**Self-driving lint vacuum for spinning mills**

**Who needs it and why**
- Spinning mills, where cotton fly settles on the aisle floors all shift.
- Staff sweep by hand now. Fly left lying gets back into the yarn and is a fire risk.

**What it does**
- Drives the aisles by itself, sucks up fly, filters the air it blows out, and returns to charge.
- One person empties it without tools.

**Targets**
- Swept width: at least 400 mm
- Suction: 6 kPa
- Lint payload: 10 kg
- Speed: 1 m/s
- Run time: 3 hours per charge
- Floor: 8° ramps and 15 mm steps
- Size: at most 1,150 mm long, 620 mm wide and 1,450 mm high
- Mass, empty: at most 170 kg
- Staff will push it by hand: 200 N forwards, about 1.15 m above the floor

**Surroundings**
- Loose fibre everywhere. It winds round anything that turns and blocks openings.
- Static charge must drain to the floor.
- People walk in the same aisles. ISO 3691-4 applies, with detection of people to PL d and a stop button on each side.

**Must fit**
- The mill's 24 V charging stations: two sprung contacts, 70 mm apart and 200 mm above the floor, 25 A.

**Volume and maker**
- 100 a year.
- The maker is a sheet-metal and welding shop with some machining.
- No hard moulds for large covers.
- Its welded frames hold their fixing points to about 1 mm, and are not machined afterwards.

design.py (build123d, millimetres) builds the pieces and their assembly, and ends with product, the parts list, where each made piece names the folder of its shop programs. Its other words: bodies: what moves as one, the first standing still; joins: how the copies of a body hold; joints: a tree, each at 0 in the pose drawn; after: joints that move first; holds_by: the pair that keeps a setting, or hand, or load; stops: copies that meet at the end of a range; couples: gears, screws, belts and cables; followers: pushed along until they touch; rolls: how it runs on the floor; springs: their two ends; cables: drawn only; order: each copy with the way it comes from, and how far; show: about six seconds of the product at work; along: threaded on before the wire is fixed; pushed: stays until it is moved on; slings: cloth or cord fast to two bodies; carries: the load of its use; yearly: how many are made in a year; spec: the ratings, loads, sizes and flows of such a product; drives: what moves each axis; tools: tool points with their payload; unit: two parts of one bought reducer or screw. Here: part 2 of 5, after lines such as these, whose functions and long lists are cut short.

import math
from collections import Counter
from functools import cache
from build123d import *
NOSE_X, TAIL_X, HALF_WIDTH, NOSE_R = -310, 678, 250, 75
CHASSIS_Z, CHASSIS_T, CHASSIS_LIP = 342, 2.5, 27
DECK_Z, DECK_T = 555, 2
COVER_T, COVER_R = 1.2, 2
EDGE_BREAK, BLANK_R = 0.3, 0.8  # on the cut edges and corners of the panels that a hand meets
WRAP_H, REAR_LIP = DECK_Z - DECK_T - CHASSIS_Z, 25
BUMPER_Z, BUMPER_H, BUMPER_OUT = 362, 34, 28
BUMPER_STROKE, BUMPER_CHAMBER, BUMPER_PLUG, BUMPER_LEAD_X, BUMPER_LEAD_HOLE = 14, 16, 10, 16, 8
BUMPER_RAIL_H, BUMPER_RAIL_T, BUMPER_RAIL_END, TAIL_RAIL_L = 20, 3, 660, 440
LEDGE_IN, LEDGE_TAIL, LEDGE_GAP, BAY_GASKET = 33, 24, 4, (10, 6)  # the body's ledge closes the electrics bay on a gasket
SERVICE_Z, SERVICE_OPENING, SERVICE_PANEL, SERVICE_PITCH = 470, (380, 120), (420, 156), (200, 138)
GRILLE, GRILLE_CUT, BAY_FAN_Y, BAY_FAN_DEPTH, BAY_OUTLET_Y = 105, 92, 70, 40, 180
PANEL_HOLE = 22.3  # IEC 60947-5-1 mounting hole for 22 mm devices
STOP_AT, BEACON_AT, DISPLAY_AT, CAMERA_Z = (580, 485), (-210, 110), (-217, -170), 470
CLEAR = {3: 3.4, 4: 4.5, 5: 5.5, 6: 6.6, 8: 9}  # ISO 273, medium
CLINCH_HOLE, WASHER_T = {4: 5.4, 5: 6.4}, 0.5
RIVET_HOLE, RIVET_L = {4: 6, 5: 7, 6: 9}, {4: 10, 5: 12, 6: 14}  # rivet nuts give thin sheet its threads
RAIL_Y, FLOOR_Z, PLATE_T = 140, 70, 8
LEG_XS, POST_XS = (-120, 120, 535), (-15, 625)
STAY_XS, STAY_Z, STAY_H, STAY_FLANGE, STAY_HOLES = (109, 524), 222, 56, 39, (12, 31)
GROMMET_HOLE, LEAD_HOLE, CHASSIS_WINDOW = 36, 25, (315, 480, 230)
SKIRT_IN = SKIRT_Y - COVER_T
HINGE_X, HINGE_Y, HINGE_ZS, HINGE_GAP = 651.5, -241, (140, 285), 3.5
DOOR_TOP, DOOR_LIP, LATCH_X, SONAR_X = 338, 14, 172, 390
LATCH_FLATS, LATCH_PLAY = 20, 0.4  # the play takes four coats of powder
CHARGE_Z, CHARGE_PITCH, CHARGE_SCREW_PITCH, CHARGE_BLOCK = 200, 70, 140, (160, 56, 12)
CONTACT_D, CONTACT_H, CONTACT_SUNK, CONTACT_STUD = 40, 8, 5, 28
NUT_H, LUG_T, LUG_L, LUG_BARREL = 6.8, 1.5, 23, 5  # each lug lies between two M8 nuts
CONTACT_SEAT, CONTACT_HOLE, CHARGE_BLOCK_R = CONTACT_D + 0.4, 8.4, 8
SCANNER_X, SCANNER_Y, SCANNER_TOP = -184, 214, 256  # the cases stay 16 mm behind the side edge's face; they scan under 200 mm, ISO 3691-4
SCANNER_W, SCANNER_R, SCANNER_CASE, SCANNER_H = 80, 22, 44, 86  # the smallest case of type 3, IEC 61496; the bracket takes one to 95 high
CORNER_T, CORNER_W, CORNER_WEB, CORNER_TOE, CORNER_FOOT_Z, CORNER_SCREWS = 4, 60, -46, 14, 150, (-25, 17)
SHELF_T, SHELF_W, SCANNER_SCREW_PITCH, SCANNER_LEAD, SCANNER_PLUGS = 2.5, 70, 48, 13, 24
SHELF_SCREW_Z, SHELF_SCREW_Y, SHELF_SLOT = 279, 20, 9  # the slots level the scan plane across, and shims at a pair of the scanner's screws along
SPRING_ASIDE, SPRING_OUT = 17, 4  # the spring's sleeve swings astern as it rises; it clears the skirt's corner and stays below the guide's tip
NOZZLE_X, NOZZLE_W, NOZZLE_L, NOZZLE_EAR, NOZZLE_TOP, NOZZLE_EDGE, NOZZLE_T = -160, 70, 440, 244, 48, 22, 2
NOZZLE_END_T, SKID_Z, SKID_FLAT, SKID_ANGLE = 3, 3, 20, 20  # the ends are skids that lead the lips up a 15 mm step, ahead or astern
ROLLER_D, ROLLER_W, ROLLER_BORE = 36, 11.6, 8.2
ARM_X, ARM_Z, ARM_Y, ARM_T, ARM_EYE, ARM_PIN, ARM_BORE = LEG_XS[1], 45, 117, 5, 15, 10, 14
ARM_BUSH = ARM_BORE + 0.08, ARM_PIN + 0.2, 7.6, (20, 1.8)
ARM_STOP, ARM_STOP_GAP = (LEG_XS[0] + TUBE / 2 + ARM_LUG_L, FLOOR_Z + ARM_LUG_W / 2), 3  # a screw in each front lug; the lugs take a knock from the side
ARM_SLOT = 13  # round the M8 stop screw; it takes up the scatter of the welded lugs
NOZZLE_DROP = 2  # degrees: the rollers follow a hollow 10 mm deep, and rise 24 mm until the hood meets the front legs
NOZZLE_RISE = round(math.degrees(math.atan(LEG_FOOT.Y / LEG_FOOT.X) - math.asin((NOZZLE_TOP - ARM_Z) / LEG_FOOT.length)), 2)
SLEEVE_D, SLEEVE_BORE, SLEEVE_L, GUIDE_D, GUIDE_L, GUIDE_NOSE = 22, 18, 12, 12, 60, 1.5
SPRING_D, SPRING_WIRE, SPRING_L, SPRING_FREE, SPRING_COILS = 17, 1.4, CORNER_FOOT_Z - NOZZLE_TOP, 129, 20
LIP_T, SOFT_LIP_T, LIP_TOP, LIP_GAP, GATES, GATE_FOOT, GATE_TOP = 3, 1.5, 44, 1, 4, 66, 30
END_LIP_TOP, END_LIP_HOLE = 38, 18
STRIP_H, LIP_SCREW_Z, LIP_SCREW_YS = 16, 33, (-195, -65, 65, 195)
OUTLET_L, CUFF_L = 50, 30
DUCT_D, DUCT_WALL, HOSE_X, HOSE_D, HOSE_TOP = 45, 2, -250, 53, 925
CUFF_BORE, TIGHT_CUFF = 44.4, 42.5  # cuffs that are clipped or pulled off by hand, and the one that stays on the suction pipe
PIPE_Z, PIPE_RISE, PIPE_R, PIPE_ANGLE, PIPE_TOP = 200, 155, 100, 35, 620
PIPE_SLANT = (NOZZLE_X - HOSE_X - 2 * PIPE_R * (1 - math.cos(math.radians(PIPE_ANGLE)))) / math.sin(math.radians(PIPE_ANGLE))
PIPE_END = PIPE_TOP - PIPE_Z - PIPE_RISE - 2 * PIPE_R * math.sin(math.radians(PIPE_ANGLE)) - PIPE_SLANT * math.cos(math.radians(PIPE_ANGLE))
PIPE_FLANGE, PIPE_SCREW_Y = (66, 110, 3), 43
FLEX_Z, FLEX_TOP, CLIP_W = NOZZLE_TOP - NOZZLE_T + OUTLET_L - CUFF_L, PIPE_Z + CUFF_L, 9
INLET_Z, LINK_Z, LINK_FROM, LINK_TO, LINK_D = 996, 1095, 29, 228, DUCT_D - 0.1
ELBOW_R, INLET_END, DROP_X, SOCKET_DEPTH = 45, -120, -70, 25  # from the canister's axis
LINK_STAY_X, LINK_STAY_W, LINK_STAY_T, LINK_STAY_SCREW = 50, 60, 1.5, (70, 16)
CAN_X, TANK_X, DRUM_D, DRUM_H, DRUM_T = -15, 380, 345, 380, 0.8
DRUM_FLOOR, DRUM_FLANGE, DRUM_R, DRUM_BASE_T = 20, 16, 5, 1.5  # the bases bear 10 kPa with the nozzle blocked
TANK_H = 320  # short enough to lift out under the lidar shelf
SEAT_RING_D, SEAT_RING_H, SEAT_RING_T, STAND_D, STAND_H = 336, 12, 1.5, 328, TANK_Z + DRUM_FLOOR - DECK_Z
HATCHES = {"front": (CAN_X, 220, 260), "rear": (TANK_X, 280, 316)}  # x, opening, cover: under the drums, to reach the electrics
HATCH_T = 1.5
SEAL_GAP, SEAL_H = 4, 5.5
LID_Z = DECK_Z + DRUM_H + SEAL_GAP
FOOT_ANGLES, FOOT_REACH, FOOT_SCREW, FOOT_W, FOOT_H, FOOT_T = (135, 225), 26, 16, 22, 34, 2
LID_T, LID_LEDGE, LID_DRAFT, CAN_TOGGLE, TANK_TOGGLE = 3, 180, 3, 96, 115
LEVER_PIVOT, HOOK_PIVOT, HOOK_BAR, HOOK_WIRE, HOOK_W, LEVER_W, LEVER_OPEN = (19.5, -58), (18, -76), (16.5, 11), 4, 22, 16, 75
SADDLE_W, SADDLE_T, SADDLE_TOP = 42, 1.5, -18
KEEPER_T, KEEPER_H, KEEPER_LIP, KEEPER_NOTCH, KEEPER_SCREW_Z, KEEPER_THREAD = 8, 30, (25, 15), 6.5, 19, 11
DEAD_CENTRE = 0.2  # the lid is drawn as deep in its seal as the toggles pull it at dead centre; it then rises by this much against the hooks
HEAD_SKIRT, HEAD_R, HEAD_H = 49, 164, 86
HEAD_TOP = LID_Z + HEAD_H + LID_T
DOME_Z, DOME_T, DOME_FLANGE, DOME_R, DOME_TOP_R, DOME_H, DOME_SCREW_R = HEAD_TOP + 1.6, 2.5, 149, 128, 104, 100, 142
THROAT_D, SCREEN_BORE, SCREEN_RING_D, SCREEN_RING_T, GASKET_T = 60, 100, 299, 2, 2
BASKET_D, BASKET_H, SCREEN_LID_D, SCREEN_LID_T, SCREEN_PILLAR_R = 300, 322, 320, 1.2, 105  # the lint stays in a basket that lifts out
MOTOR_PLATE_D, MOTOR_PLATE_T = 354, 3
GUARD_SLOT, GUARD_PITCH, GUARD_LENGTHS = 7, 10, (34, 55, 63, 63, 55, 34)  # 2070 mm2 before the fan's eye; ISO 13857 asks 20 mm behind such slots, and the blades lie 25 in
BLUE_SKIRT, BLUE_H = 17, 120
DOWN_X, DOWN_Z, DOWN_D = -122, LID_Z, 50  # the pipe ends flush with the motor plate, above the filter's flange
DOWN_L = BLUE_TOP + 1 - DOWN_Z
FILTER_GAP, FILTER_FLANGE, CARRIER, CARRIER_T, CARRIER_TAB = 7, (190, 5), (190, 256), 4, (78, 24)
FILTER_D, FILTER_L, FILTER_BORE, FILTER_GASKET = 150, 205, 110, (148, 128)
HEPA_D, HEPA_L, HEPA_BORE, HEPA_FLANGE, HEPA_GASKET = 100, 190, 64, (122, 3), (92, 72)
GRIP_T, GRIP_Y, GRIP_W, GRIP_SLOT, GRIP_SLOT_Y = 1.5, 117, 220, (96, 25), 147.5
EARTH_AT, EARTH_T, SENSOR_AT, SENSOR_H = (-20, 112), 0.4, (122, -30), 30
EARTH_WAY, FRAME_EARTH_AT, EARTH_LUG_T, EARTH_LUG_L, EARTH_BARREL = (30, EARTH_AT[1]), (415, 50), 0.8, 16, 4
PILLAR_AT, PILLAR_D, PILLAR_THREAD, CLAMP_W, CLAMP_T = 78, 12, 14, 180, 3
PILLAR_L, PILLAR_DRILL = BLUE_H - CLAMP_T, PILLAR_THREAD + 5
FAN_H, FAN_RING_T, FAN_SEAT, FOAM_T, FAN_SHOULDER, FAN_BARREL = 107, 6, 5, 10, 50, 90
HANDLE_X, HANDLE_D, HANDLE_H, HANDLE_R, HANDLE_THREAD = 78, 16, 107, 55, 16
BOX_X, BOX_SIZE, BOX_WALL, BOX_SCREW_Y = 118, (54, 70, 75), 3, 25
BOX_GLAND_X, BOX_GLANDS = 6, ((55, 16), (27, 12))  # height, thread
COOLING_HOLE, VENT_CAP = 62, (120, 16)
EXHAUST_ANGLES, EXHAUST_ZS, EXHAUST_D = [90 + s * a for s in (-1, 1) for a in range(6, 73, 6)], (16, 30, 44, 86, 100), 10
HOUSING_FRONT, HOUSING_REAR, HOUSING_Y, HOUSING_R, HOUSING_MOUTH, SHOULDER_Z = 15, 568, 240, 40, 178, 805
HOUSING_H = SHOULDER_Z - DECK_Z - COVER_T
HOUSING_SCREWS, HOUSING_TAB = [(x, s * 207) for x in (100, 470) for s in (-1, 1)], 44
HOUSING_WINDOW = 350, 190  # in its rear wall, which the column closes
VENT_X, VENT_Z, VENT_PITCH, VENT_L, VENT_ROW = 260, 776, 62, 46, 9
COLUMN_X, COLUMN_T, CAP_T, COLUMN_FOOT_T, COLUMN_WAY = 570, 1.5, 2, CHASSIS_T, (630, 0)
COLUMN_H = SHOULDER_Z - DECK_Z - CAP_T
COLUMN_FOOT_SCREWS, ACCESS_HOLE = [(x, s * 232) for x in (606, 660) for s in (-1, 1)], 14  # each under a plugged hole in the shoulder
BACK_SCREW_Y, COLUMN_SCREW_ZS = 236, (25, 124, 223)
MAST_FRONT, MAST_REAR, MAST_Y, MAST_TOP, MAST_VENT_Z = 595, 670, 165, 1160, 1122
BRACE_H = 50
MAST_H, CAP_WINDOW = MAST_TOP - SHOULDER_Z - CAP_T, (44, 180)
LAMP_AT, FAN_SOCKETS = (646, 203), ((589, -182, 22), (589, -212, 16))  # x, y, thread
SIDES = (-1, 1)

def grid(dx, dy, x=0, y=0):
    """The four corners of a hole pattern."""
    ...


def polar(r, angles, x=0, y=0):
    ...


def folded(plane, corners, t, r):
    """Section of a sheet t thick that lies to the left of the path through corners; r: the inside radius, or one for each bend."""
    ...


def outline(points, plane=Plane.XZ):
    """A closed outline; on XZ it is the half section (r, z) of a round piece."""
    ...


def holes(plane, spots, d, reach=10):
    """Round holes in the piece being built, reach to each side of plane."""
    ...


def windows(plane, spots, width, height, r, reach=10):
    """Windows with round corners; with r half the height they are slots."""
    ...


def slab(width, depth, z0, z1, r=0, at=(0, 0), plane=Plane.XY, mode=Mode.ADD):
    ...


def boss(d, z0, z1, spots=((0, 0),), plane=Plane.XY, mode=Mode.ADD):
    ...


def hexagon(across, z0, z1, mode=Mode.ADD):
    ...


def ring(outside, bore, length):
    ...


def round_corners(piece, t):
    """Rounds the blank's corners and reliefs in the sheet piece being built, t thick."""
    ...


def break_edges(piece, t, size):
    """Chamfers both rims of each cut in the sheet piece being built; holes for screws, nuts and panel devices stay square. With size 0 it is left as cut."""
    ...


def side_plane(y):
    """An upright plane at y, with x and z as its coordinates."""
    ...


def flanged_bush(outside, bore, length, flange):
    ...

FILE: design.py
def make_hinge_leaf(way):
    """way 1: the fixed leaf with the outer knuckles and the pin; -1: the door's leaf."""
    inside = -SKIRT_IN - HINGE_Y
    with BuildPart() as leaf:
        slab(16, 1.5, -25, 25, at=(way * (HINGE_GAP + 8), inside + 0.75))
        for z0, z1 in ((-25, -10.1), (10.1, 25)) if way > 0 else ((-10, 10),):
            boss(6, z0, z1)
            extrude(outline([(0, 0), (way * 2.5, 0), (way * 2.5, inside), (way * (HINGE_GAP + 1), inside), (way * (HINGE_GAP + 1), inside + 1.5), (0, inside + 1.5)], Plane.XY.offset(z0)), amount=z1 - z0)
        boss(3, -25, 25) if way > 0 else holes(Plane.XY, [(0, 0)], 3.1, 25)
    return leaf.part


def make_latch_body():
    with BuildPart() as body:
        boss(22, -12, 0)
        slab(LATCH_FLATS, 30, -12, 0, mode=Mode.INTERSECT)
        slab(27, 62, 0, 3, 6)
        holes(Plane.XY, [(0, 0)], 12.1, 15)
        boss(18.2, 0, 3, mode=Mode.SUBTRACT)
    return body.part


def make_latch_spindle():
    with BuildPart() as spindle:
        boss(18, 0.1, 3)
        slab(4, 17, 3, 8, 1)
        boss(12, -12.1, 0.1)
        boss(18, -14, -12.1)
        slab(8, 8, -16.4, -14)
        boss(5, -17, -6, mode=Mode.SUBTRACT)
    return spindle.part


def make_latch_cam():
    behind, reach = -COVER_T - CHASSIS_T - LATCH_PLAY, STAY_XS[0] + STAY_FLANGE - LATCH_X - 12
    with BuildPart() as cam:
        extrude(folded(Plane.XZ, [(10, -14), (-17, -14), (-17, behind), (reach, behind)], 2.5, 1), amount=8, both=True)
        slab(8.1, 8.1, -20, 0, mode=Mode.SUBTRACT)
        for s in SIDES:  # lead-in
            extrude(outline([(s * 5, behind), (s * 8, behind), (s * 8, behind - 1.2)], Plane.YZ.offset(reach)), amount=15, mode=Mode.SUBTRACT)
    return cam.part


def make_charge_block():
    with BuildPart() as block:
        slab(*CHARGE_BLOCK[:2], 0, CHARGE_BLOCK[2], CHARGE_BLOCK_R)
        spots = [(s * CHARGE_PITCH / 2, 0) for s in SIDES]
        holes(Plane.XY.offset(CHARGE_BLOCK[2]), spots, CONTACT_SEAT, CONTACT_SUNK)
        holes(Plane.XY, spots, CONTACT_HOLE, CHARGE_BLOCK[2])
        holes(Plane.XY, [(s * CHARGE_SCREW_PITCH / 2, 0) for s in SIDES], CLEAR[5], CHARGE_BLOCK[2])
    return block.part


def make_charge_contact():
    r = CONTACT_D / 2
    with BuildPart() as contact:
        revolve(outline([(0, -CONTACT_STUD), (3, -CONTACT_STUD), (4, 1 - CONTACT_STUD), (4, 0), (r, 0), (r, CONTACT_H - 2), (r - 2, CONTACT_H), (0, CONTACT_H)]), Axis.Z)
    return contact.part


def make_cable_lug():
    with BuildPart() as lug:
        boss(16, 0, LUG_T)
        slab(7, LUG_L, 0, LUG_T, at=(0, -LUG_L / 2))
        slab(7, 10, 0, LUG_BARREL, at=(0, 5 - LUG_L))
        holes(Plane.XY, [(0, 0)], 8.4)
    return lug.part


# ---------------------------------------------------------------- front corners and nozzle

SCANNER_SCREWS = grid(SCANNER_SCREW_PITCH, SCANNER_SCREW_PITCH)


def make_corner_bracket():
    """One piece serves both corners: the spring's guide takes the outboard hole of its foot."""
    back, foot, t = CORNER_WEB - CORNER_T, CORNER_FOOT_Z - CHASSIS_Z, CORNER_T
    with BuildPart() as bracket:
        extrude(folded(Plane.XZ, [(CORNER_SCREWS[0] + 14, 0), (back, 0), (back, foot), (CORNER_TOE, foot)], t, t), amount=CORNER_W / 2, both=True)
        fillet(bracket.edges().filter_by(Axis.Z).group_by(Axis.X)[-1], 10)
        holes(Plane.XY, [(CORNER_SCREWS[0], s * CORNER_SCREWS[1]) for s in SIDES], RIVET_HOLE[6])
        holes(Plane.XY.offset(foot), [(SPRING_OUT, s * SPRING_ASIDE) for s in SIDES], CLEAR[6])
        holes(Plane.YZ.offset(back), [(s * SHELF_SCREW_Y, SHELF_SCREW_Z - CHASSIS_Z) for s in SIDES], 5)
    return bracket.part


def make_scanner_shelf():
    height = SHELF_SCREW_Z - SCANNER_TOP
    with BuildPart() as shelf:
        extrude(folded(Plane.XZ, [(CORNER_WEB, height + 11), (CORNER_WEB, 0), (SHELF_W / 2, 0)], SHELF_T, SHELF_T), amount=SHELF_W / 2, both=True)
        fillet(shelf.edges().filter_by(Axis.Z).group_by(Axis.X)[-1], 10)
        holes(Plane.XY, SCANNER_SCREWS, CLEAR[4])
        holes(Plane.XY, [(SCANNER_LEAD, 0)], SCANNER_PLUGS)
        with BuildSketch(Plane.YZ.offset(CORNER_WEB)):
            with Locations(*[(s * SHELF_SCREW_Y, height) for s in SIDES]):
                SlotOverall(SHELF_SLOT, CLEAR[5], rotation=90)
        extrude(amount=SHELF_T, mode=Mode.SUBTRACT)
    return shelf.part


def make_scanner():
    with BuildPart() as scanner:
        slab(SCANNER_W, SCANNER_W, -SCANNER_CASE, 0, SCANNER_R)
        holes(Plane.XY, SCANNER_SCREWS, 4, 8)
    return scanner.part


def make_scanner_window():
    with BuildPart() as window:
        revolve(outline([(0, -SCANNER_H), (21, -SCANNER_H), (25, 4 - SCANNER_H), (31, -SCANNER_CASE), (0, -SCANNER_CASE)]), Axis.Z)
    return window.part


def make_nozzle_hood(edge_break=EDGE_BREAK):
    half, t = NOZZLE_W / 2, NOZZLE_T
    with BuildPart() as hood:
        extrude(folded(Plane.XZ, [(half, NOZZLE_EDGE), (half, NOZZLE_TOP), (-half, NOZZLE_TOP), (-half, NOZZLE_EDGE)], t, t), amount=NOZZLE_L / 2, both=True)
        slab(NOZZLE_W - 5 * t, 2 * NOZZLE_EAR, NOZZLE_TOP - t, NOZZLE_TOP, 8)
        top = Plane.XY.offset(NOZZLE_TOP)
        holes(top, [(0, 0)], DUCT_D + 0.2)
        holes(Plane.YZ, [(y, LIP_SCREW_Z) for y in LIP_SCREW_YS], RIVET_HOLE[4], NOZZLE_W)
        round_corners(hood, t)
        break_edges(hood, t, edge_break)
    return hood.part


def make_nozzle_end():
    tip = SKID_FLAT / 2 + (NOZZLE_EDGE - SKID_Z) / math.tan(math.radians(SKID_ANGLE))
    half = [(SKID_FLAT / 2, SKID_Z), (tip, NOZZLE_EDGE), (tip, NOZZLE_EDGE + 6), (NOZZLE_W / 2 + LIP_T, NOZZLE_TOP - NOZZLE_T)]
    with BuildPart() as end:
        with BuildSketch() as plan:
            Polygon(*half, *[(-x, z) for x, z in half[::-1]], align=None)
            fillet(plan.vertices(), 3)
        extrude(amount=NOZZLE_END_T)
        holes(Plane.XY, [(0, ROLLER_D / 2)], 6.2)
    return end.part


def make_nozzle_arm(edge_break=EDGE_BREAK):
    """Drawn in the robot's x and z. The stop screw stands free in its slot, whose upper end holds the nozzle over a hollow."""
    low, high, nose, heel = ARM_Z - ARM_EYE, NOZZLE_TOP, NOZZLE_X - 25, NOZZLE_X + 48
    (x, z), pivot = ARM_STOP, Vector(ARM_X, ARM_Z)
    reach = Vector(ARM_STOP) - pivot
    start = math.degrees(math.atan2(reach.Y, reach.X) + (ARM_SLOT - 8) / 2 / reach.length) - NOZZLE_DROP
    with BuildPart() as arm:
        with BuildSketch() as plan:
            Polygon((nose, high), (heel, high), (x + 14, low), (ARM_X + ARM_EYE, low), (ARM_X + ARM_EYE, ARM_Z + ARM_EYE), (ARM_X - ARM_EYE, ARM_Z + ARM_EYE), (ARM_X - 45, high),
                    (x + 36, high), (x + 15, z + 21), (x - 13, z + 21), (x - 24, high + 22), (nose, high + 10), align=None)
            fillet(plan.vertices().filter_by(lambda v: v.X > nose), 10)
            SlotArc(CenterArc(pivot, reach.length, start, NOZZLE_DROP + NOZZLE_RISE + 1, mode=Mode.PRIVATE), ARM_SLOT, mode=Mode.SUBTRACT)
        extrude(amount=ARM_T)
        holes(Plane.XY, [pivot], ARM_BORE)
        break_edges(arm, ARM_T, edge_break)
    return arm.part


def make_arm_bush():
    return flanged_bush(*ARM_BUSH)


def make_nozzle_outlet():
    return ring(DUCT_D, DUCT_D - 2 * DUCT_WALL, OUTLET_L)


def make_guide_sleeve():
    return ring(SLEEVE_D, SLEEVE_BORE, SLEEVE_L)


def make_spring_guide():
    r, core, deep = GUIDE_D / 2, 2.5, PILLAR_DRILL
    with BuildPart() as guide:
        revolve(outline([(0, -GUIDE_L), (r - GUIDE_NOSE, -GUIDE_L), (r, GUIDE_NOSE - GUIDE_L), (r, 0), (3, 0), (3, -PILLAR_THREAD), (core, -PILLAR_THREAD), (core, -deep), (0, -deep - 0.9)]), Axis.Z)
    return guide.part


def make_nozzle_spring():
    return ring(SPRING_D, SPRING_D - 2 * SPRING_WIRE, SPRING_L)  # the coils' envelope


def make_nozzle_roller():
    r = ROLLER_D / 2
    with BuildPart() as roller:
        revolve(outline([(ROLLER_BORE / 2, 0), (r - 1, 0), (r, 1), (r, ROLLER_W - 1), (r - 1, ROLLER_W), (ROLLER_BORE / 2, ROLLER_W)]), Axis.Z)
    return roller.part


def nozzle_lip(t, gap, gates):
    with BuildPart() as lip:
        with BuildSketch() as plan:
            with Locations((0, gap)):
                Rectangle(NOZZLE_L - 1, LIP_TOP - gap, align=(Align.CENTER, Align.MIN))
            if gates:
                with GridLocations(NOZZLE_L / gates, 0, gates, 1):
                    Polygon((-GATE_FOOT / 2, gap), (GATE_FOOT / 2, gap), (GATE_TOP / 2, NOZZLE_EDGE), (-GATE_TOP / 2, NOZZLE_EDGE), align=None, mode=Mode.SUBTRACT)
                fillet(plan.vertices().group_by(Axis.Y)[1], 8)
        extrude(amount=t)
        holes(Plane.XY, [(y, LIP_SCREW_Z) for y in LIP_SCREW_YS], CLEAR[4])
    return lip.part


def make_front_lip():
    return nozzle_lip(SOFT_LIP_T, LIP_GAP, GATES)


def make_rear_lip():
    return nozzle_lip(LIP_T, 0, 0)


def make_end_lip():
    """Bonded inside a skid, round the roller's nut; it folds aside on a step."""
    with BuildPart() as lip:
        with BuildSketch():
            with Locations((0, LIP_GAP)):
                Rectangle(NOZZLE_W - 1, NOZZLE_EDGE - 1 - LIP_GAP, align=(Align.CENTER, Align.MIN))
                Rectangle(NOZZLE_W - 5 * NOZZLE_T, END_LIP_TOP - LIP_GAP, align=(Align.CENTER, Align.MIN))
        extrude(amount=SOFT_LIP_T)
        holes(Plane.XY, [(0, ROLLER_D / 2)], END_LIP_HOLE)
    return lip.part


def make_lip_strip(edge_break=EDGE_BREAK):
    with BuildPart() as strip:
        slab(NOZZLE_L - 4, STRIP_H, 0, NOZZLE_T, 3, (0, LIP_SCREW_Z))
        holes(Plane.XY, [(y, LIP_SCREW_Z) for y in LIP_SCREW_YS], CLEAR[4])
        break_edges(strip, NOZZLE_T, edge_break)
    return strip.part


def ribbed_hose(length, cuff, lower=CUFF_BORE):
    r, bore, foot = HOSE_D / 2, CUFF_BORE / 2, lower / 2
    ribs = [p for z in range(cuff, length - cuff - 9, 10) for p in ((r - 2, z + 2), (r - 2, z + 4), (r, z + 6), (r, z + 10))]
    with BuildPart() as hose:
        revolve(outline([(bore + 1, 0), (r, 0), (r, cuff), *ribs, (r, length), (bore + 1, length), (bore, length - 3), (bore, cuff + 3), (foot, cuff), (foot, 3)]), Axis.Z)
    return hose.part


def make_nozzle_hose():
    return ribbed_hose(FLEX_TOP - FLEX_Z, CUFF_L)


def make_hose_clip():
    with BuildPart() as clip:
        add(ring(HOSE_D + 1.2, HOSE_D - 0.2, CLIP_W))
        slab(20, 9, 0, CLIP_W, 2, (0, -HOSE_D / 2 - 4.5))
    return clip.part


def swept_tube(path, outside, bore):
    with BuildPart() as tube:
        with BuildSketch(Plane(path @ 0, z_dir=path % 0)):
            Circle(outside / 2)
            if bore:
                Circle(bore / 2, mode=Mode.SUBTRACT)
        sweep(path=path)
    return tube.part


def make_suction_pipe():
    with BuildLine(Plane.XZ) as path:
        rise = Line((0, 0), (0, PIPE_RISE))
        out = JernArc(rise @ 1, rise % 1, PIPE_R, PIPE_ANGLE)
        slant = PolarLine(out @ 1, PIPE_SLANT, 90 + PIPE_ANGLE)
        back = JernArc(slant @ 1, slant % 1, PIPE_R, -PIPE_ANGLE)
        PolarLine(back @ 1, PIPE_END, 90)
    return swept_tube(path.wire(), DUCT_D, DUCT_D - 2 * DUCT_WALL)


def make_pipe_flange():
    with BuildPart() as flange:
        slab(*PIPE_FLANGE[:2], 0, PIPE_FLANGE[2], 12)
        holes(Plane.XY, [(0, 0)], DUCT_D + 0.2)
        holes(Plane.XY, [(0, s * PIPE_SCREW_Y) for s in SIDES], CLEAR[5] + 1)
    return flange.part


# ---------------------------------------------------------------- upper body

DISPLAY_SCREWS = [(DISPLAY_AT[0], DISPLAY_AT[1] + s * 44) for s in SIDES]
FOOT_SCREWS = polar(DRUM_D / 2 + FOOT_SCREW, FOOT_ANGLES, CAN_X)
POST_SPOTS = [(x, s * RAIL_Y) for x in POST_XS for s in SIDES]
SERVICE_SCREWS = [(k * SERVICE_PITCH[0], s * SERVICE_PITCH[1] / 2) for k in (-1, 0, 1) for s in SIDES]
HATCH_SCREWS = {name: polar((opening + cover) / 4, range(45, 360, 90)) for name, (_, opening, cover) in HATCHES.items()}
HATCH_SPOTS = [(HATCHES[name][0] + x, y) for name, spots in HATCH_SCREWS.items() for x, y in spots]
BAY_OUTLETS = [((CAN_X + TANK_X) / 2, s * BAY_OUTLET_Y) for s in SIDES]
COLUMN_SCREWS = [(s * BACK_SCREW_Y, z) for s in SIDES for z in COLUMN_SCREW_ZS]


def make_body_wrap(edge_break=EDGE_BREAK):
    w, lip, nose = HALF_WIDTH, HALF_WIDTH - REAR_LIP, Plane.YZ.offset(NOSE_X)
    plan = [(TAIL_X, lip), (TAIL_X, w), (NOSE_X, w), (NOSE_X, -w), (TAIL_X, -w), (TAIL_X, -lip)]
    with BuildPart() as wrap:
        extrude(folded(Plane.XY, plan, COVER_T, [COVER_R, NOSE_R - COVER_T, NOSE_R - COVER_T, COVER_R]), amount=WRAP_H)
        holes(Plane.XZ, [(STOP_AT[0], STOP_AT[1] - CHASSIS_Z)], PANEL_HOLE, w)
        holes(side_plane(-w), [(s * BUMPER_LEAD_X, BUMPER_Z - CHASSIS_Z) for s in SIDES], BUMPER_LEAD_HOLE + 2)
        windows(nose, [(0, CAMERA_Z - CHASSIS_Z)], 76, 18, 9)  # depth camera
        holes(nose, [(s * 50, CAMERA_Z - CHASSIS_Z) for s in SIDES], CLEAR[4])
        break_edges(wrap, COVER_T, edge_break)
    return wrap.part


def body_plan(inset, tail, corner):
    """The body's outline, inset from its nose and sides, and by tail from its rear."""
    with BuildSketch() as plan:
        with Locations((NOSE_X + inset, 0)):
            Rectangle(TAIL_X - tail - NOSE_X - inset, 2 * (HALF_WIDTH - inset), align=(Align.MIN, Align.CENTER))
        fillet(plan.vertices().group_by(Axis.X)[-1], corner)
        fillet(plan.vertices().group_by(Axis.X)[0], NOSE_R - inset)
    return plan.sketch


def make_body_ledge():
    with BuildPart() as ledge:
        extrude(body_plan(COVER_T, COVER_T, COVER_R) - body_plan(LEDGE_IN, LEDGE_TAIL, 8), amount=COVER_T)
    return ledge.part


def make_bay_gasket():
    width, height = BAY_GASKET
    with BuildPart() as gasket:
        extrude(body_plan(LEDGE_IN - 3 - width, LEDGE_TAIL - 3 - width, 11 + width) - body_plan(LEDGE_IN - 3, LEDGE_TAIL - 3, 11), amount=-height)
    return gasket.part


def make_tail_wall(edge_break=EDGE_BREAK):
    with BuildPart() as wall:
        slab(2 * (HALF_WIDTH - REAR_LIP), WRAP_H, -COVER_T, 0, at=(0, CHASSIS_Z + WRAP_H / 2 - SERVICE_Z))
        windows(Plane.XY, [(0, 0)], *SERVICE_OPENING, 12)
        holes(Plane.XY, SERVICE_SCREWS, CLINCH_HOLE[4])
        break_edges(wall, COVER_T, edge_break)
    return wall.part


def make_deck(edge_break=EDGE_BREAK):
    with BuildPart() as deck:
        extrude(body_plan(0, 0, COVER_R + COVER_T), amount=-DECK_T)
        holes(Plane.XY, [(HOSE_X, 0)], DUCT_D + 5)
        holes(Plane.XY, POST_SPOTS, CLEAR[8] + 1)
        holes(Plane.XY, HOUSING_SCREWS, CLEAR[5] + 0.5)
        holes(Plane.XY, [COLUMN_WAY], GROMMET_HOLE + 14)
        holes(Plane.XY, [BEACON_AT], PANEL_HOLE)
        holes(Plane.XY, DISPLAY_SCREWS + HATCH_SPOTS, RIVET_HOLE[4])
        holes(Plane.XY, FOOT_SCREWS, RIVET_HOLE[5])
        holes(Plane.XY, COLUMN_FOOT_SCREWS, RIVET_HOLE[6])
        for x, opening, _ in HATCHES.values():
            holes(Plane.XY, [(x, 0)], opening)
        holes(Plane.XY, [DISPLAY_AT], 24)
        windows(Plane.XY, BAY_OUTLETS, GRILLE_CUT, GRILLE_CUT, 2)  # the bay's air leaves through the blue housing
        break_edges(deck, DECK_T, edge_break)
    return deck.part


def hatch_cover(name, edge_break):
    with BuildPart() as cover:
        boss(HATCHES[name][2], 0, HATCH_T)
        holes(Plane.XY, HATCH_SCREWS[name], CLEAR[4] + 0.5)
        break_edges(cover, HATCH_T, edge_break)
    return cover.part


def make_front_hatch_cover(edge_break=EDGE_BREAK):
    return hatch_cover("front", edge_break)


def make_rear_hatch_cover(edge_break=EDGE_BREAK):
    return hatch_cover("rear", edge_break)


def make_grille(t, depth):
    """Snaps into a square opening in sheet t thick. Its filter mat, and the fan behind a deep one, are left out"""
    half = GRILLE_CUT / 2
    with BuildPart() as grille:
        slab(GRILLE, GRILLE, 0, 10, 5)
        slab(GRILLE_CUT - 0.4, GRILLE_CUT - 0.4, -depth, 0, 2)
        slab(GRILLE_CUT - 3.4, GRILLE_CUT - 3.4, -depth, 8, 1, mode=Mode.SUBTRACT)
        windows(Plane.XY.offset(10), [(0, 10 * k) for k in range(-4, 5)], 84, 6, 3, 3)
        for s in SIDES:
            extrude(outline([(s * (half - 1), -t), (s * (half + 0.6), -t), (s * (half - 1), -t - 8)], Plane.YZ), amount=8, both=True)
    return grille.part


def make_seat_ring():
    return ring(SEAT_RING_D, SEAT_RING_D - 2 * SEAT_RING_T, SEAT_RING_H)


def make_tank_stand():
    return ring(STAND_D, STAND_D - 2 * SEAT_RING_T, STAND_H)


def make_service_panel(edge_break=EDGE_BREAK):
    with BuildPart() as panel:
        slab(*SERVICE_PANEL, 0, COVER_T, 4)
        holes(Plane.XY, SERVICE_SCREWS, CLEAR[4] + 0.5)
        windows(Plane.XY, [(BAY_FAN_Y, 0)], GRILLE_CUT, GRILLE_CUT, 2)
        break_edges(panel, COVER_T, edge_break)
    return panel.part


def bumper_path(start, end, half, r):
    """A line from x = start along the near side, across the body at x = end, and back."""
    with BuildLine() as path:
        FilletPolyline((start, -half), (end, -half), (end, half), (start, half), radius=r)
    return path.wire()


def make_bumper_rail():
    out = BUMPER_RAIL_T / 2
    path = bumper_path(BUMPER_RAIL_END, NOSE_X - out, HALF_WIDTH + out, NOSE_R + out)
    with BuildPart() as rail:
        with BuildSketch(Plane.YZ.offset(BUMPER_RAIL_END)):
            with Locations((-HALF_WIDTH - out, 0)):
                Rectangle(BUMPER_RAIL_T, BUMPER_RAIL_H)
        sweep(path=path)
        holes(side_plane(-HALF_WIDTH), [(s * BUMPER_LEAD_X, 0) for s in SIDES], BUMPER_LEAD_HOLE)
    return rail.part

def safety_edge(end, r):
    """Runs from the axle round the body's end at x = end, whose corners have the radius r; its chamber switches all the way."""
    path, foot = bumper_path(0, end, HALF_WIDTH, r), (Align.MAX, Align.CENTER)
    chambers = [(s * (HALF_WIDTH + BUMPER_CHAMBER), 0) for s in SIDES]
    with BuildPart() as edge:
        with BuildSketch(Plane.YZ) as section:
            with Locations((-HALF_WIDTH, 0)):
                Rectangle(BUMPER_OUT, BUMPER_H, align=foot)
            fillet(section.vertices().group_by(Axis.X)[0], 13)
            with Locations((-HALF_WIDTH, 0)):
                Rectangle(BUMPER_RAIL_T, BUMPER_RAIL_H - 0.4, align=foot, mode=Mode.SUBTRACT)
            with Locations(chambers[0]):
                Circle(BUMPER_STROKE / 2, mode=Mode.SUBTRACT)
        sweep(path=path)
        boss(BUMPER_STROKE + 2, 0, math.copysign(BUMPER_PLUG, end), chambers, Plane.YZ)
    return edge.part


def make_bumper():
    return safety_edge(NOSE_X, NOSE_R)


def make_tail_rail():
    with BuildPart() as rail:
        slab(BUMPER_RAIL_T, BUMPER_RAIL_H, -TAIL_RAIL_L / 2, TAIL_RAIL_L / 2)
    return rail.part


def make_tail_bumper():
    return safety_edge(TAIL_X, COVER_R + COVER_T)


def make_blue_housing(edge_break=EDGE_BREAK):
    x0, x1, w, t = HOUSING_FRONT, HOUSING_REAR, HOUSING_Y, COVER_T
    plan = [(x0, -HOUSING_MOUTH), (x0, -w), (x1, -w), (x1, w), (x0, w), (x0, HOUSING_MOUTH)]
    with BuildPart() as housing:
        extrude(folded(Plane.XY, plan, t, [COVER_R, HOUSING_R - t, HOUSING_R - t, COVER_R]), amount=HOUSING_H)
        for x, y in HOUSING_SCREWS:
            s = 1 if y > 0 else -1
            slab(46, 10, 0, 6, at=(x, s * w), mode=Mode.SUBTRACT)
            extrude(folded(Plane.YZ.offset(x), [(s * w, 20), (s * w, 0), (s * (w - HOUSING_TAB), 0)][::-s], t, COVER_R), amount=20, both=True)
        holes(Plane.XY, HOUSING_SCREWS, CLINCH_HOLE[5], 3)
        windows(Plane.XZ, [(VENT_X + i * VENT_PITCH, VENT_Z - DECK_Z + k * VENT_ROW) for i in range(-3, 4) for k in (-1, 0, 1)], VENT_L, 5, 2.5, w)
        windows(Plane.YZ.offset(x1), [(0, HOUSING_H / 2)], *HOUSING_WINDOW, 20)
        round_corners(housing, t)
        break_edges(housing, t, edge_break)
    return housing.part


def make_blue_top(edge_break=EDGE_BREAK):
    with BuildPart() as top:
        with BuildSketch() as plan:
            with Locations((HOUSING_FRONT, 0)):
                Rectangle(HOUSING_REAR - HOUSING_FRONT, 2 * HOUSING_Y, align=(Align.MIN, Align.CENTER))
            fillet(plan.vertices().group_by(Axis.X)[0], COVER_R + COVER_T)
            fillet(plan.vertices().group_by(Axis.X)[-1], HOUSING_R)
        extrude(amount=-COVER_T)
        holes(Plane.XY, [(CAN_X, 0), (TANK_X, 0)], DRUM_D + 6)
        break_edges(top, COVER_T, edge_break)
    return top.part


EDGE_STRIP = [(0, 0), (0, 24), (-3, 24), (-3, 7), (-25, 59), (-28, 58), (-3, 0)]  # section of the rubber profile
EDGE_STRIP_L = HOUSING_H - 1


def make_edge_strip():
    with BuildPart() as strip:
        extrude(outline(EDGE_STRIP, Plane.XY), amount=EDGE_STRIP_L / 2, both=True)
    return strip.part


# ---------------------------------------------------------------- separator

def make_canister():
    return ring(DRUM_D, DRUM_D - 2 * DRUM_T, DRUM_H)


def make_tank():
    return ring(DRUM_D, DRUM_D - 2 * DRUM_T, TANK_H)


DRUM_BASE_R = DRUM_D / 2 - DRUM_T - DRUM_BASE_T


def make_drum_base():
    """Spun with its flange up; it stands the other way up in the drum."""
    with BuildPart() as base:
        revolve(folded(Plane.XZ, [(DRUM_BASE_R, DRUM_FLANGE), (DRUM_BASE_R, 0), (0, 0)], DRUM_BASE_T, DRUM_R), Axis.Z)
    return base.part


def make_canister_foot():
    with BuildPart() as foot:
        extrude(folded(Plane.XZ, [(0, FOOT_H), (0, 0), (FOOT_REACH, 0)], FOOT_T, FOOT_T), amount=FOOT_W / 2, both=True)
        fillet(foot.edges().filter_by(Axis.Z).group_by(Axis.X)[-1], 6)
        holes(Plane.XY, [(FOOT_SCREW, 0)], CLEAR[6])
    return foot.part


def make_rim_seal():
    r, top, lip = DRUM_D / 2, SEAL_H, LID_LEDGE - 0.5  # the lip centres the lid; core and hollow bulb as one solid section
    with BuildPart() as seal:
        revolve(outline([(r - 3, -8), (r - DRUM_T + 0.1, -8), (r - DRUM_T + 0.1, 0), (r - 0.1, 0), (r - 0.1, -8), (lip, -8), (lip, -5), (r + 2, 1),
                         (r + 2, top - 2), (r, top), (r - 1.5, top), (r - 3, top - 2)]), Axis.Z)
    return seal.part


def make_toggle_latch(drop):
    """Origin on the drum's skin, level with the lid's ledge, x outward. The shut lever lies on its pad."""
    x, z = LEVER_PIVOT
    with BuildPart() as latch:
        with BuildSketch(Plane.XY.offset(-drop)):
            with Locations((-DRUM_D / 2, 0)):
                Circle(DRUM_D / 2 + SADDLE_T)
                Circle(DRUM_D / 2, mode=Mode.SUBTRACT)
        extrude(amount=drop)
        slab(SADDLE_W, drop + SADDLE_TOP - 1, -5, 5, 6, (0, (SADDLE_TOP - drop) / 2), Plane.YZ, Mode.INTERSECT)
        slab(x + 3.5, LEVER_W - 4.4, z - 5, z + 5, at=((x + 3.5) / 2, 0))
        slab(x - 6, LEVER_W, z - 34, z - 28, at=((x - 6) / 2, 0))
        boss(4, -LEVER_W / 2, LEVER_W / 2, [LEVER_PIVOT], Plane.XZ)
    return latch.part


def make_toggle_lever(drop):
    x, z = LEVER_PIVOT
    with BuildPart() as lever:
        slab(12, LEVER_W, -drop, z, at=(x, 0))
        boss(12, -LEVER_W / 2, LEVER_W / 2, [LEVER_PIVOT], Plane.XZ)
        slab(12, LEVER_W - 4, -drop, z, at=(x - 1.5, 0), mode=Mode.SUBTRACT)
        slab(14, LEVER_W - 4, z - 10, z + 7, at=(x, 0), mode=Mode.SUBTRACT)
        holes(Plane.XZ, [LEVER_PIVOT, HOOK_PIVOT], 4.1)
    return lever.part


def make_toggle_hook():
    """A wire loop; its ends turn in the lever."""
    half = [(HOOK_PIVOT[0], LEVER_W / 2 - 2.5, HOOK_PIVOT[1]), (HOOK_PIVOT[0], HOOK_W / 2, HOOK_PIVOT[1]), (HOOK_BAR[0], HOOK_W / 2, HOOK_BAR[1])]
    with BuildLine() as path:
        FilletPolyline(*half, *[(x, -y, z) for x, y, z in half[::-1]], radius=2.5)
    return swept_tube(path.wire(), HOOK_WIRE, 0)


LEAN = math.tan(math.radians(LID_DRAFT))
WALL_NORMAL = Vector(1, LEAN).normalized()


def lid_wall(z):
    """The point of a lid's outer wall at the height z, out from the drum's skin."""
    return Vector(HEAD_R - DRUM_D / 2 - z * LEAN + LID_T / WALL_NORMAL.X, z)


def make_lid_keeper():
    """Stands on the lid's ledge and is screwed to its wall; the hook's bar lies in the notch, behind the lip."""
    (lip, top), back, floor = KEEPER_LIP, HOOK_BAR[0] - HOOK_WIRE / 2, HOOK_BAR[1] - HOOK_WIRE / 2 - DEAD_CENTRE
    screw = Plane(lid_wall(KEEPER_SCREW_Z), z_dir=WALL_NORMAL)
    with BuildPart() as keeper:
        with BuildSketch() as plan:
            Polygon((back + KEEPER_NOTCH, floor), (back + KEEPER_NOTCH, top), (lip, top), (lip, LID_T), (lid_wall(0).X + 4, LID_T), lid_wall(LID_T + 4), lid_wall(KEEPER_H),
                    (back, KEEPER_H), (back, floor), align=None)
            fillet(plan.vertices().filter_by(lambda v: abs(v.Y - floor) < 0.01), 1)
        extrude(amount=KEEPER_T / 2, both=True)
        holes(screw, [(0, 0)], 3.3, KEEPER_THREAD + 3)
        holes(screw, [(0, 0)], 4, KEEPER_THREAD)
    return keeper.part


def lid_line(skirt, height):
    """The inside of a formed lid from its rim to its axis; z = 0 is the ledge that lies on the seal."""
    return [(LID_LEDGE + skirt * LEAN, -skirt), (LID_LEDGE, 0), (HEAD_R, 0), (HEAD_R - height * LEAN, height), (0, height)]


def formed(line, t, radii, bottom):
    """A thermoformed shell over the tool line, trimmed level at bottom."""
    revolve(folded(Plane.XZ, line[::-1], t, radii[::-1]), Axis.Z)
    split(bisect_by=Plane.XY.offset(bottom))


LID_RADII, DOME_RADII = [3, 3, 8], [3, 3, 10]
DOME_LINE = [(DOME_FLANGE + 0.5, -10), (DOME_FLANGE, 0), (DOME_R, 0), (DOME_TOP_R, DOME_H), (0, DOME_H)]
DOME_SCREWS = polar(DOME_SCREW_R, range(30, 360, 60))
PILLAR_SPOTS = grid(2 * PILLAR_AT, 2 * PILLAR_AT)
HANDLE_SPOTS = [(s * HANDLE_X, 0) for s in SIDES]
BOX_SCREWS = [(BOX_X - 17, s * BOX_SCREW_Y) for s in SIDES]
SCREEN_PILLARS = polar(SCREEN_PILLAR_R, range(0, 360, 120))
LINK_STAY_SCREWS = [(LINK_STAY_SCREW[0], s * LINK_STAY_SCREW[1]) for s in SIDES]
KEEPER_SEATS = [Plane((0, s * (DRUM_D / 2 + lid_wall(KEEPER_SCREW_Z).X), KEEPER_SCREW_Z), z_dir=(0, -s * WALL_NORMAL.X, -WALL_NORMAL.Y)) for s in SIDES]
BLACK_HOLES = (([(0, 0)], THROAT_D), (DOME_SCREWS + LINK_STAY_SCREWS, CLEAR[4] + 0.5), (SCREEN_PILLARS, 12))
BLUE_HOLES = (([(DOWN_X, 0)], DOWN_D + 1), (PILLAR_SPOTS, 12), (HANDLE_SPOTS, CLEAR[8]), ([(0, 0)], COOLING_HOLE), (BOX_SCREWS, CLEAR[4]), ([(BOX_X + BOX_GLAND_X, 0)], 30))


def make_black_head():
    with BuildPart() as head:
        formed(lid_line(HEAD_SKIRT + 2, HEAD_H), LID_T, LID_RADII, -HEAD_SKIRT)
        for spots, d in BLACK_HOLES:
            holes(Plane.XY.offset(HEAD_H), spots, d)
        for seat in KEEPER_SEATS:
            holes(seat, [(0, 0)], CLEAR[4], 5)
        holes(Plane.YZ.offset(-HEAD_R), [(0, INLET_Z - LID_Z)], DUCT_D, 15)
    return head.part


def make_dome():
    with BuildPart() as dome:
        formed(DOME_LINE, DOME_T, DOME_RADII, -1)
        holes(Plane.XY, DOME_SCREWS, CLEAR[4] + 0.5)
        holes(Plane.YZ.offset(DOME_TOP_R), [(0, LINK_Z - DOME_Z)], DUCT_D, 25)
    return dome.part


def make_dome_gasket():
    with BuildPart() as gasket:
        add(ring(2 * DOME_FLANGE - 5, 2 * DOME_R + 10, GASKET_T))
        holes(Plane.XY, DOME_SCREWS, CLEAR[4])
    return gasket.part


def make_screen_ring():
    with BuildPart() as plate:
        add(ring(SCREEN_RING_D, SCREEN_BORE, SCREEN_RING_T))
        holes(Plane.XY, DOME_SCREWS + LINK_STAY_SCREWS, RIVET_HOLE[4])
        holes(Plane.XY, SCREEN_PILLARS, CLEAR[6])
    return plate.part


def make_lint_screen():
    # The windows hold 0.25 m2 of 0.5 mm wire mesh, which is drawn open
    r, h = BASKET_D / 2, BASKET_H
    with BuildPart() as screen:
        revolve(outline([(0, 0), (r, 0), (r, h - 2), (r + 6, h - 2), (r + 6, h), (r - 1, h), (r - 1, 1), (0, 1)]), Axis.Z)
        for angle in range(0, 180, 36):
            windows(Plane.YZ.rotated((0, 0, angle)), [(0, z) for z in (56, 154, 252)], 86, 94, 4, r + 1)
        boss(10, 0.5 - r, r - 0.5, [(0, h - 12)], Plane.XZ)  # carrying bar
        for angle in range(18, 360, 72):  # fins centre it in the canister
            extrude(outline([(r - 0.5, 8), (DRUM_D / 2 - 4, 40), (DRUM_D / 2 - 4, 70), (r - 0.5, 100)], Plane.XZ.rotated((0, 0, angle))), amount=0.75, both=True)
    return screen.part


def make_screen_lid():
    with BuildPart() as lid:
        boss(SCREEN_LID_D, -SCREEN_LID_T, 0)
        holes(Plane.XY, [(DROP_X, 0)], DUCT_D + 0.1)
        holes(Plane.XY, SCREEN_PILLARS, CLEAR[6])
    return lid.part


def make_screen_gasket():
    return ring(SCREEN_LID_D, SCREEN_LID_D - 36, FOAM_T)


def make_link_stay():
    axis = LINK_Z - HEAD_TOP
    with BuildPart() as stay:
        extrude(folded(Plane.XZ, [(LINK_STAY_X, axis + LINK_STAY_W / 2), (LINK_STAY_X, 0), (LINK_STAY_SCREW[0] + 10, 0)], LINK_STAY_T, COVER_R), amount=LINK_STAY_W / 2, both=True)
        fillet(stay.edges().filter_by(Axis.X).group_by(Axis.Z)[-1], 20)
        holes(Plane.YZ.offset(LINK_STAY_X), [(0, axis)], DUCT_D + 0.3)
        holes(Plane.XY, LINK_STAY_SCREWS, CLEAR[4] + 0.5)
    return stay.part


def make_upright_hose():
    return ribbed_hose(HOSE_TOP - DECK_Z, 45, TIGHT_CUFF)


def elbow(down, out, r, outside, bore):
    """A quarter bend whose axes cross at the origin: one leg down, one along +x."""
    with BuildLine(Plane.XZ) as path:
        FilletPolyline((0, -down), (0, 0), (out, 0), radius=r)
    return swept_tube(path.wire(), outside, bore)


def make_inlet_elbow():
    return elbow(INLET_Z - HOSE_TOP + 35, CAN_X + INLET_END - HOSE_X, ELBOW_R, LINK_D, DUCT_D - 3)


SCREEN_LID_Z = HEAD_H - SCREEN_RING_T - PILLAR_L


def make_drop_elbow():
    """Its socket carries the inlet elbow, and its leg leads through the screen's lid into the basket."""
    out = DROP_X - INLET_END
    bend = elbow(INLET_Z - LID_Z - SCREEN_LID_Z + 4, out, ELBOW_R, LINK_D, DUCT_D - 3)
    with BuildPart() as piece:
        add(bend)
        boss(DUCT_D + 3, out - 2, out + SOCKET_DEPTH, plane=Plane.YZ)
        boss(DUCT_D - 3, out - 2, out, plane=Plane.YZ, mode=Mode.SUBTRACT)
        boss(DUCT_D, out, out + SOCKET_DEPTH, plane=Plane.YZ, mode=Mode.SUBTRACT)
    return piece.part


def make_link_tube():
    return ring(LINK_D, LINK_D - 2 * DUCT_WALL, LINK_TO - LINK_FROM)


def make_link_elbow():
    """A socket for the link tube, and a tapered spigot that drops into the down pipe as the separator's head goes on."""
    down, out, bore, plug = LINK_Z - DOWN_Z - DOWN_L, 58, DUCT_D - 2 * DUCT_WALL, DOWN_D / 2 - DUCT_WALL + 0.2
    bend = elbow(down, out, 28, DUCT_D + 6, bore)
    with BuildPart() as piece:
        add(bend)
        boss(CUFF_BORE, TANK_X + DOWN_X - LINK_TO, out, plane=Plane.YZ, mode=Mode.SUBTRACT)
        revolve(outline([(bore / 2, -down), (plug, -down), (plug, -down - 14), (bore / 2 + 1, -down - 24), (bore / 2, -down - 24)]), Axis.Z)
    return piece.part


# ---------------------------------------------------------------- vacuum unit

def make_motor_plate():
    with BuildPart() as plate:
        boss(MOTOR_PLATE_D, 0, MOTOR_PLATE_T)
        for k, length in enumerate(GUARD_LENGTHS):
            windows(Plane.XY, [(0, (k - (len(GUARD_LENGTHS) - 1) / 2) * GUARD_PITCH)], length, GUARD_SLOT, GUARD_SLOT / 2)
        holes(Plane.XY, [(DOWN_X, 0)], DOWN_D + 0.2)
        holes(Plane.XY, PILLAR_SPOTS, CLEAR[6])
        holes(Plane.XY, [SENSOR_AT], CLINCH_HOLE[5])
        holes(Plane.XY, [EARTH_AT], 4)
    return plate.part


def make_down_pipe():
    return ring(DOWN_D, DOWN_D - 2 * DUCT_WALL, DOWN_L)


def make_tank_grip(edge_break=EDGE_BREAK):
    """A shelf inside the tank's rim, with a slot for the fingers."""
    root = GRIP_Y + 4 * GRIP_T
    with BuildPart() as grip:
        with BuildSketch():
            Circle(DRUM_D / 2 - DRUM_T)
            with Locations((0, root)):
                Rectangle(GRIP_W, DRUM_D, align=(Align.CENTER, Align.MIN), mode=Mode.INTERSECT)
        extrude(amount=-GRIP_T)
        extrude(folded(Plane.YZ, [(root + 2, 0), (GRIP_Y, 0), (GRIP_Y, -16)], GRIP_T, COVER_R), amount=GRIP_W / 2 - 30, both=True)
        windows(Plane.XY, [(0, GRIP_SLOT_Y)], *GRIP_SLOT, GRIP_SLOT[1] / 2)
        round_corners(grip, GRIP_T)
        break_edges(grip, GRIP_T, edge_break)
    return grip.part


def make_filter_carrier():
    """Its tabs drop into the grips' slots."""
    tab, t = GRIP_SLOT_Y - 3, CARRIER_T
    with BuildPart() as carrier:
        slab(*CARRIER, 0, t, 20)
        extrude(folded(Plane.YZ, [(tab, t - CARRIER_TAB[1]), (tab, t), (-tab, t), (-tab, t - CARRIER_TAB[1])], t, t + 1), amount=CARRIER_TAB[0] / 2, both=True)
        holes(Plane.XY, [(0, 0)], FILTER_D + 2)
    return carrier.part


def make_filter_gasket():
    return ring(*FILTER_GASKET, FOAM_T)


def make_final_gasket():
    return ring(*HEPA_GASKET, FOAM_T)


def make_earth_lug():
    with BuildPart() as lug:
        boss(9, 0, EARTH_LUG_T)
        slab(EARTH_LUG_L, 5, 0, EARTH_LUG_T, at=(EARTH_LUG_L / 2, 0))
        slab(7, 5, 0, EARTH_BARREL, at=(EARTH_LUG_L - 3.5, 0))
        holes(Plane.XY, [(0, 0)], 4.3)
    return lug.part


def make_earth_spring():
    drop = FILTER_GAP + FILTER_FLANGE[1] + 0.7  # drawn 0.5 mm into the carrier
    with BuildPart() as spring:
        extrude(folded(Plane.XZ, [(-10, -EARTH_T), (10, -EARTH_T), (40, -drop), (50, 3 - drop)], EARTH_T, 3), amount=5, both=True)
        holes(Plane.XY, [(0, 0)], CLEAR[4], 2)
    return spring.part


def make_vacuum_sensor():
    with BuildPart() as sensor:
        hexagon(22, 0, 8)
        boss(22, 8, SENSOR_H)
        boss(5, -5, 0)
    return sensor.part


def make_cooling_baffle():
    """Stretches over the motor's terminal block, lies on the fan's housing, and parts the head in two."""
    with BuildPart() as baffle:
        add(ring(2 * HEAD_R - 5, FAN_BARREL - 1, FOAM_T))
        holes(Plane.XY, [EARTH_WAY], 8, FOAM_T)
        holes(Plane.XY, PILLAR_SPOTS, PILLAR_D - 0.5, FOAM_T)
        holes(Plane.XY, [(DOWN_X, 0)], DOWN_D - 0.5, FOAM_T)
        holes(Plane.XY, [SENSOR_AT], 10, FOAM_T)
    return baffle.part


def make_vent_cap():
    # The motor's cooling air comes in at the sides, through a washable mat that is left out
    r, (d, h) = COOLING_HOLE / 2, VENT_CAP
    with BuildPart() as cap:
        revolve(outline([(r - 1.5, -6), (r - 0.6, -6), (r + 0.6, -LID_T), (r - 0.1, -LID_T), (r - 0.1, 0), (d / 2, 0), (d / 2, h - 2), (d / 2 - 2, h), (0, h),
                         (0, h - 2), (d / 2 - 2, h - 2), (d / 2 - 2, 2), (r - 1.5, 2)]), Axis.Z)
        for angle in range(0, 180, 45):
            windows(Plane.XZ.rotated((0, 0, angle)), [(0, h / 2)], 36, 9, 2, d / 2 + 1)
    return cap.part


def make_pillar():
    r, core, deep = PILLAR_D / 2, 2.5, PILLAR_DRILL
    end = [(0, deep + 0.9), (core, deep), (core, PILLAR_THREAD), (3, PILLAR_THREAD), (3, 0), (r, 0)]
    with BuildPart() as pillar:
        revolve(outline(end + [(x, PILLAR_L - z) for x, z in end[::-1]]), Axis.Z)
    return pillar.part


def make_clamp_plate():
    with BuildPart() as plate:
        slab(CLAMP_W, CLAMP_W, 0, CLAMP_T, 12)
        holes(Plane.XY, [(0, 0)], 64)
        holes(Plane.XY, PILLAR_SPOTS, CLEAR[6])
        holes(Plane.XY, HANDLE_SPOTS, CLEAR[8])
    return plate.part


def make_fan_ring():
    return ring(90, 66, FAN_RING_T)


def make_fan_case():
    with BuildPart() as case:
        revolve(outline([(24, 0), (46, 0), (70, 13), (70, 46), (FAN_BARREL / 2, FAN_SHOULDER), (FAN_BARREL / 2, FAN_H), (28, FAN_H), (28, 92), (0, 92), (0, 88.2), (5.05, 88.2), (5.05, 84), (20.5, 84),
                         (20.5, 52), (5.05, 52), (5.05, 42), (67, 42), (67, 15.5), (24, 15.5)]), Axis.Z)
        boss(14, 84, 92, polar(18, range(0, 360, 60)), mode=Mode.SUBTRACT)  # inlets of the cooling air
        for angle in (45, 135):
            windows(Plane.XZ.rotated((0, 0, angle)), [(0, 77)], 26, 12, 3, 46)  # its outlets
        for angle in range(0, 180, 45):
            windows(Plane.XZ.rotated((0, 0, angle)), [(0, 28)], 32, 16, 3, 75)  # outlets of the working air
        slab(14, 24, 70, 88, 2, (49, 0))
    return case.part


def make_fan_rotor():
    with BuildPart() as rotor:
        boss(10, 24, 88)
        boss(40, 52.2, 83.8)
    return rotor.part


def make_impeller():
    with BuildPart() as impeller:
        boss(126, 33, 35)
        boss(20, 25, 39)
        with BuildSketch(Plane.XY.offset(17)):
            with PolarLocations(43, 9):
                Rectangle(42, 1.2, rotation=35)
        extrude(amount=16)
        holes(Plane.XY, [(0, 0)], 10, 40)
    return impeller.part


def filter_cartridge(d, length, bore, flange):
    # The pleats, which let the air through, are drawn solid
    with BuildSketch(Plane.XY.offset(-flange[1])) as pleats:
        Polygon(*[p for a in range(0, 360, 10) for p in polar(d / 2 - 1, [a]) + polar(bore / 2 + 2, [a + 5])], align=None)
    extrude(pleats.sketch, amount=flange[1] + 5 - length)
    boss(d, -length, 5 - length)
    boss(flange[0], -flange[1], 0)
    boss(bore, 5 - length, 0, mode=Mode.SUBTRACT)


def make_final_filter():
    with BuildPart() as cartridge:
        filter_cartridge(HEPA_D, HEPA_L, HEPA_BORE, HEPA_FLANGE)
    return cartridge.part


def make_main_filter():
    with BuildPart() as cartridge:
        filter_cartridge(FILTER_D, FILTER_L, FILTER_BORE, FILTER_FLANGE)
        holes(Plane.XY, [(0, 0)], HEPA_FLANGE[0] + 1, HEPA_FLANGE[1])
    return cartridge.part


def make_blue_head():
    with BuildPart() as head:
        formed(lid_line(BLUE_SKIRT + 2, BLUE_H), LID_T, LID_RADII, -BLUE_SKIRT)
        for spots, d in BLUE_HOLES:
            holes(Plane.XY.offset(BLUE_H), spots, d)
        for seat in KEEPER_SEATS:
            holes(seat, [(0, 0)], CLEAR[4], 5)
        for angle in EXHAUST_ANGLES:
            holes(Plane(polar(HEAD_R, [angle])[0], x_dir=(0, 0, 1), z_dir=(*polar(1, [angle])[0], 0)), [(z, 0) for z in EXHAUST_ZS], EXHAUST_D)
    return head.part


def make_foam_pad():
    with BuildPart() as pad:
        with BuildSketch():
            Circle(148)
            split(bisect_by=side_plane(CLAMP_W / 2 + 4), keep=Keep.BOTTOM)
        extrude(amount=-FOAM_T)
    return pad.part


def make_handle():
    with BuildLine(Plane.XZ) as path:
        FilletPolyline((-HANDLE_X, 0), (-HANDLE_X, HANDLE_H), (HANDLE_X, HANDLE_H), (HANDLE_X, 0), radius=HANDLE_R)
    rod = swept_tube(path.wire(), HANDLE_D, 0)
    with BuildPart() as handle:
        add(rod)
        holes(Plane.XY, HANDLE_SPOTS, 6.8, HANDLE_THREAD + 4)
        holes(Plane.XY, HANDLE_SPOTS, 8, HANDLE_THREAD)
    return handle.part


def make_terminal_box():
    width, depth, height = BOX_SIZE
    spots = [(x - BOX_X, y) for x, y in BOX_SCREWS]
    with BuildPart() as box:
        slab(width, depth, 0, height, 8)
        chamfer(box.edges().group_by(Axis.Z)[-1], 4)
        with BuildSketch() as room:
            Rectangle(width - 2 * BOX_WALL, depth - 2 * BOX_WALL)
            with Locations(*[(x - 4, y + math.copysign(4, y)) for x, y in spots]):
                Rectangle(20, 20, mode=Mode.SUBTRACT)
            fillet(room.vertices(), 4)
        extrude(amount=height - 5, mode=Mode.SUBTRACT)
        holes(Plane.XY, spots, 5, 10)
        for z, d in BOX_GLANDS:
            holes(side_plane(-depth / 2), [(BOX_GLAND_X, z)], d + 0.4)
    return box.part


# ---------------------------------------------------------------- column

def make_column_base(edge_break=EDGE_BREAK):
    w, lip = HALF_WIDTH, HALF_WIDTH - REAR_LIP
    with BuildPart() as base:
        extrude(folded(Plane.XY, [(TAIL_X, lip), (TAIL_X, w), (COLUMN_X, w), (COLUMN_X, -w), (TAIL_X, -w), (TAIL_X, -lip)], COLUMN_T, COVER_R), amount=COLUMN_H)
        holes(Plane.YZ.offset(TAIL_X), COLUMN_SCREWS, RIVET_HOLE[4])
        break_edges(base, COLUMN_T, edge_break)
    return base.part


COLUMN_MID = ((COLUMN_X + TAIL_X) / 2, 0)


def make_column_foot():
    with BuildPart() as foot:
        slab(TAIL_X - COLUMN_X - 2 * COLUMN_T - 0.4, 2 * (HALF_WIDTH - COLUMN_T) - 0.4, 0, COLUMN_FOOT_T, 4, COLUMN_MID)
        holes(Plane.XY, POST_SPOTS[2:], 18)
        holes(Plane.XY, COLUMN_FOOT_SCREWS, CLEAR[6] + 0.8)
        holes(Plane.XY, [COLUMN_WAY], GROMMET_HOLE)
    return foot.part


def make_column_back(edge_break=EDGE_BREAK):
    with BuildPart() as back:
        slab(2 * HALF_WIDTH - 10, COLUMN_H - 8, 0, COVER_T, 4, (0, COLUMN_H / 2))
        holes(Plane.XY, COLUMN_SCREWS, CLEAR[4] + 0.5)
        break_edges(back, COVER_T, edge_break)
    return back.part


def make_shoulder_plate(edge_break=EDGE_BREAK):
    flange = HALF_WIDTH - REAR_LIP
    with BuildPart() as plate:
        slab(TAIL_X - COLUMN_X, 2 * HALF_WIDTH, -CAP_T, 0, COVER_R + COLUMN_T, COLUMN_MID)
        slab(5 * CAP_T, 2 * (flange + CAP_T), -CAP_T, 0, at=(TAIL_X, 0), mode=Mode.SUBTRACT)
        extrude(folded(Plane.XZ, [(TAIL_X, -BRACE_H), (TAIL_X, 0), (TAIL_X - 10, 0)], CAP_T, CAP_T), amount=flange, both=True)
        holes(Plane.XY, COLUMN_FOOT_SCREWS, ACCESS_HOLE)
        holes(Plane.XY, [COLUMN_WAY], GROMMET_HOLE)
        holes(Plane.XY, [(LAMP_AT[0], s * LAMP_AT[1]) for s in SIDES], PANEL_HOLE)
        for x, y, d in FAN_SOCKETS:
            holes(Plane.XY, [(x, y)], d + 0.3)
        round_corners(plate, CAP_T)
        break_edges(plate, CAP_T, edge_break)
    return plate.part


def make_mast_gusset():
    with BuildPart() as gusset:
        with BuildSketch() as plan:
            with Locations((COLUMN_X + COLUMN_T, -BRACE_H)):
                Rectangle(TAIL_X - CAP_T - COLUMN_X - COLUMN_T, BRACE_H - CAP_T, align=Align.MIN)
            chamfer(plan.vertices().group_by(Axis.Y)[-1], 2 * CAP_T)
        extrude(amount=CAP_T / 2, both=True)
    return gusset.part


def make_mast(edge_break=EDGE_BREAK):
    rear = MAST_REAR - COLUMN_T
    with BuildPart() as mast:
        extrude(folded(Plane.XY, [(rear, MAST_Y), (MAST_FRONT, MAST_Y), (MAST_FRONT, -MAST_Y), (rear, -MAST_Y)], COLUMN_T, COVER_R), amount=MAST_H)
        windows(Plane.YZ.offset(MAST_FRONT), [(k * 100, MAST_VENT_Z - SHOULDER_Z) for k in (-1, 0, 1)], 90, 10, 5)
        break_edges(mast, COLUMN_T, edge_break)
    return mast.part
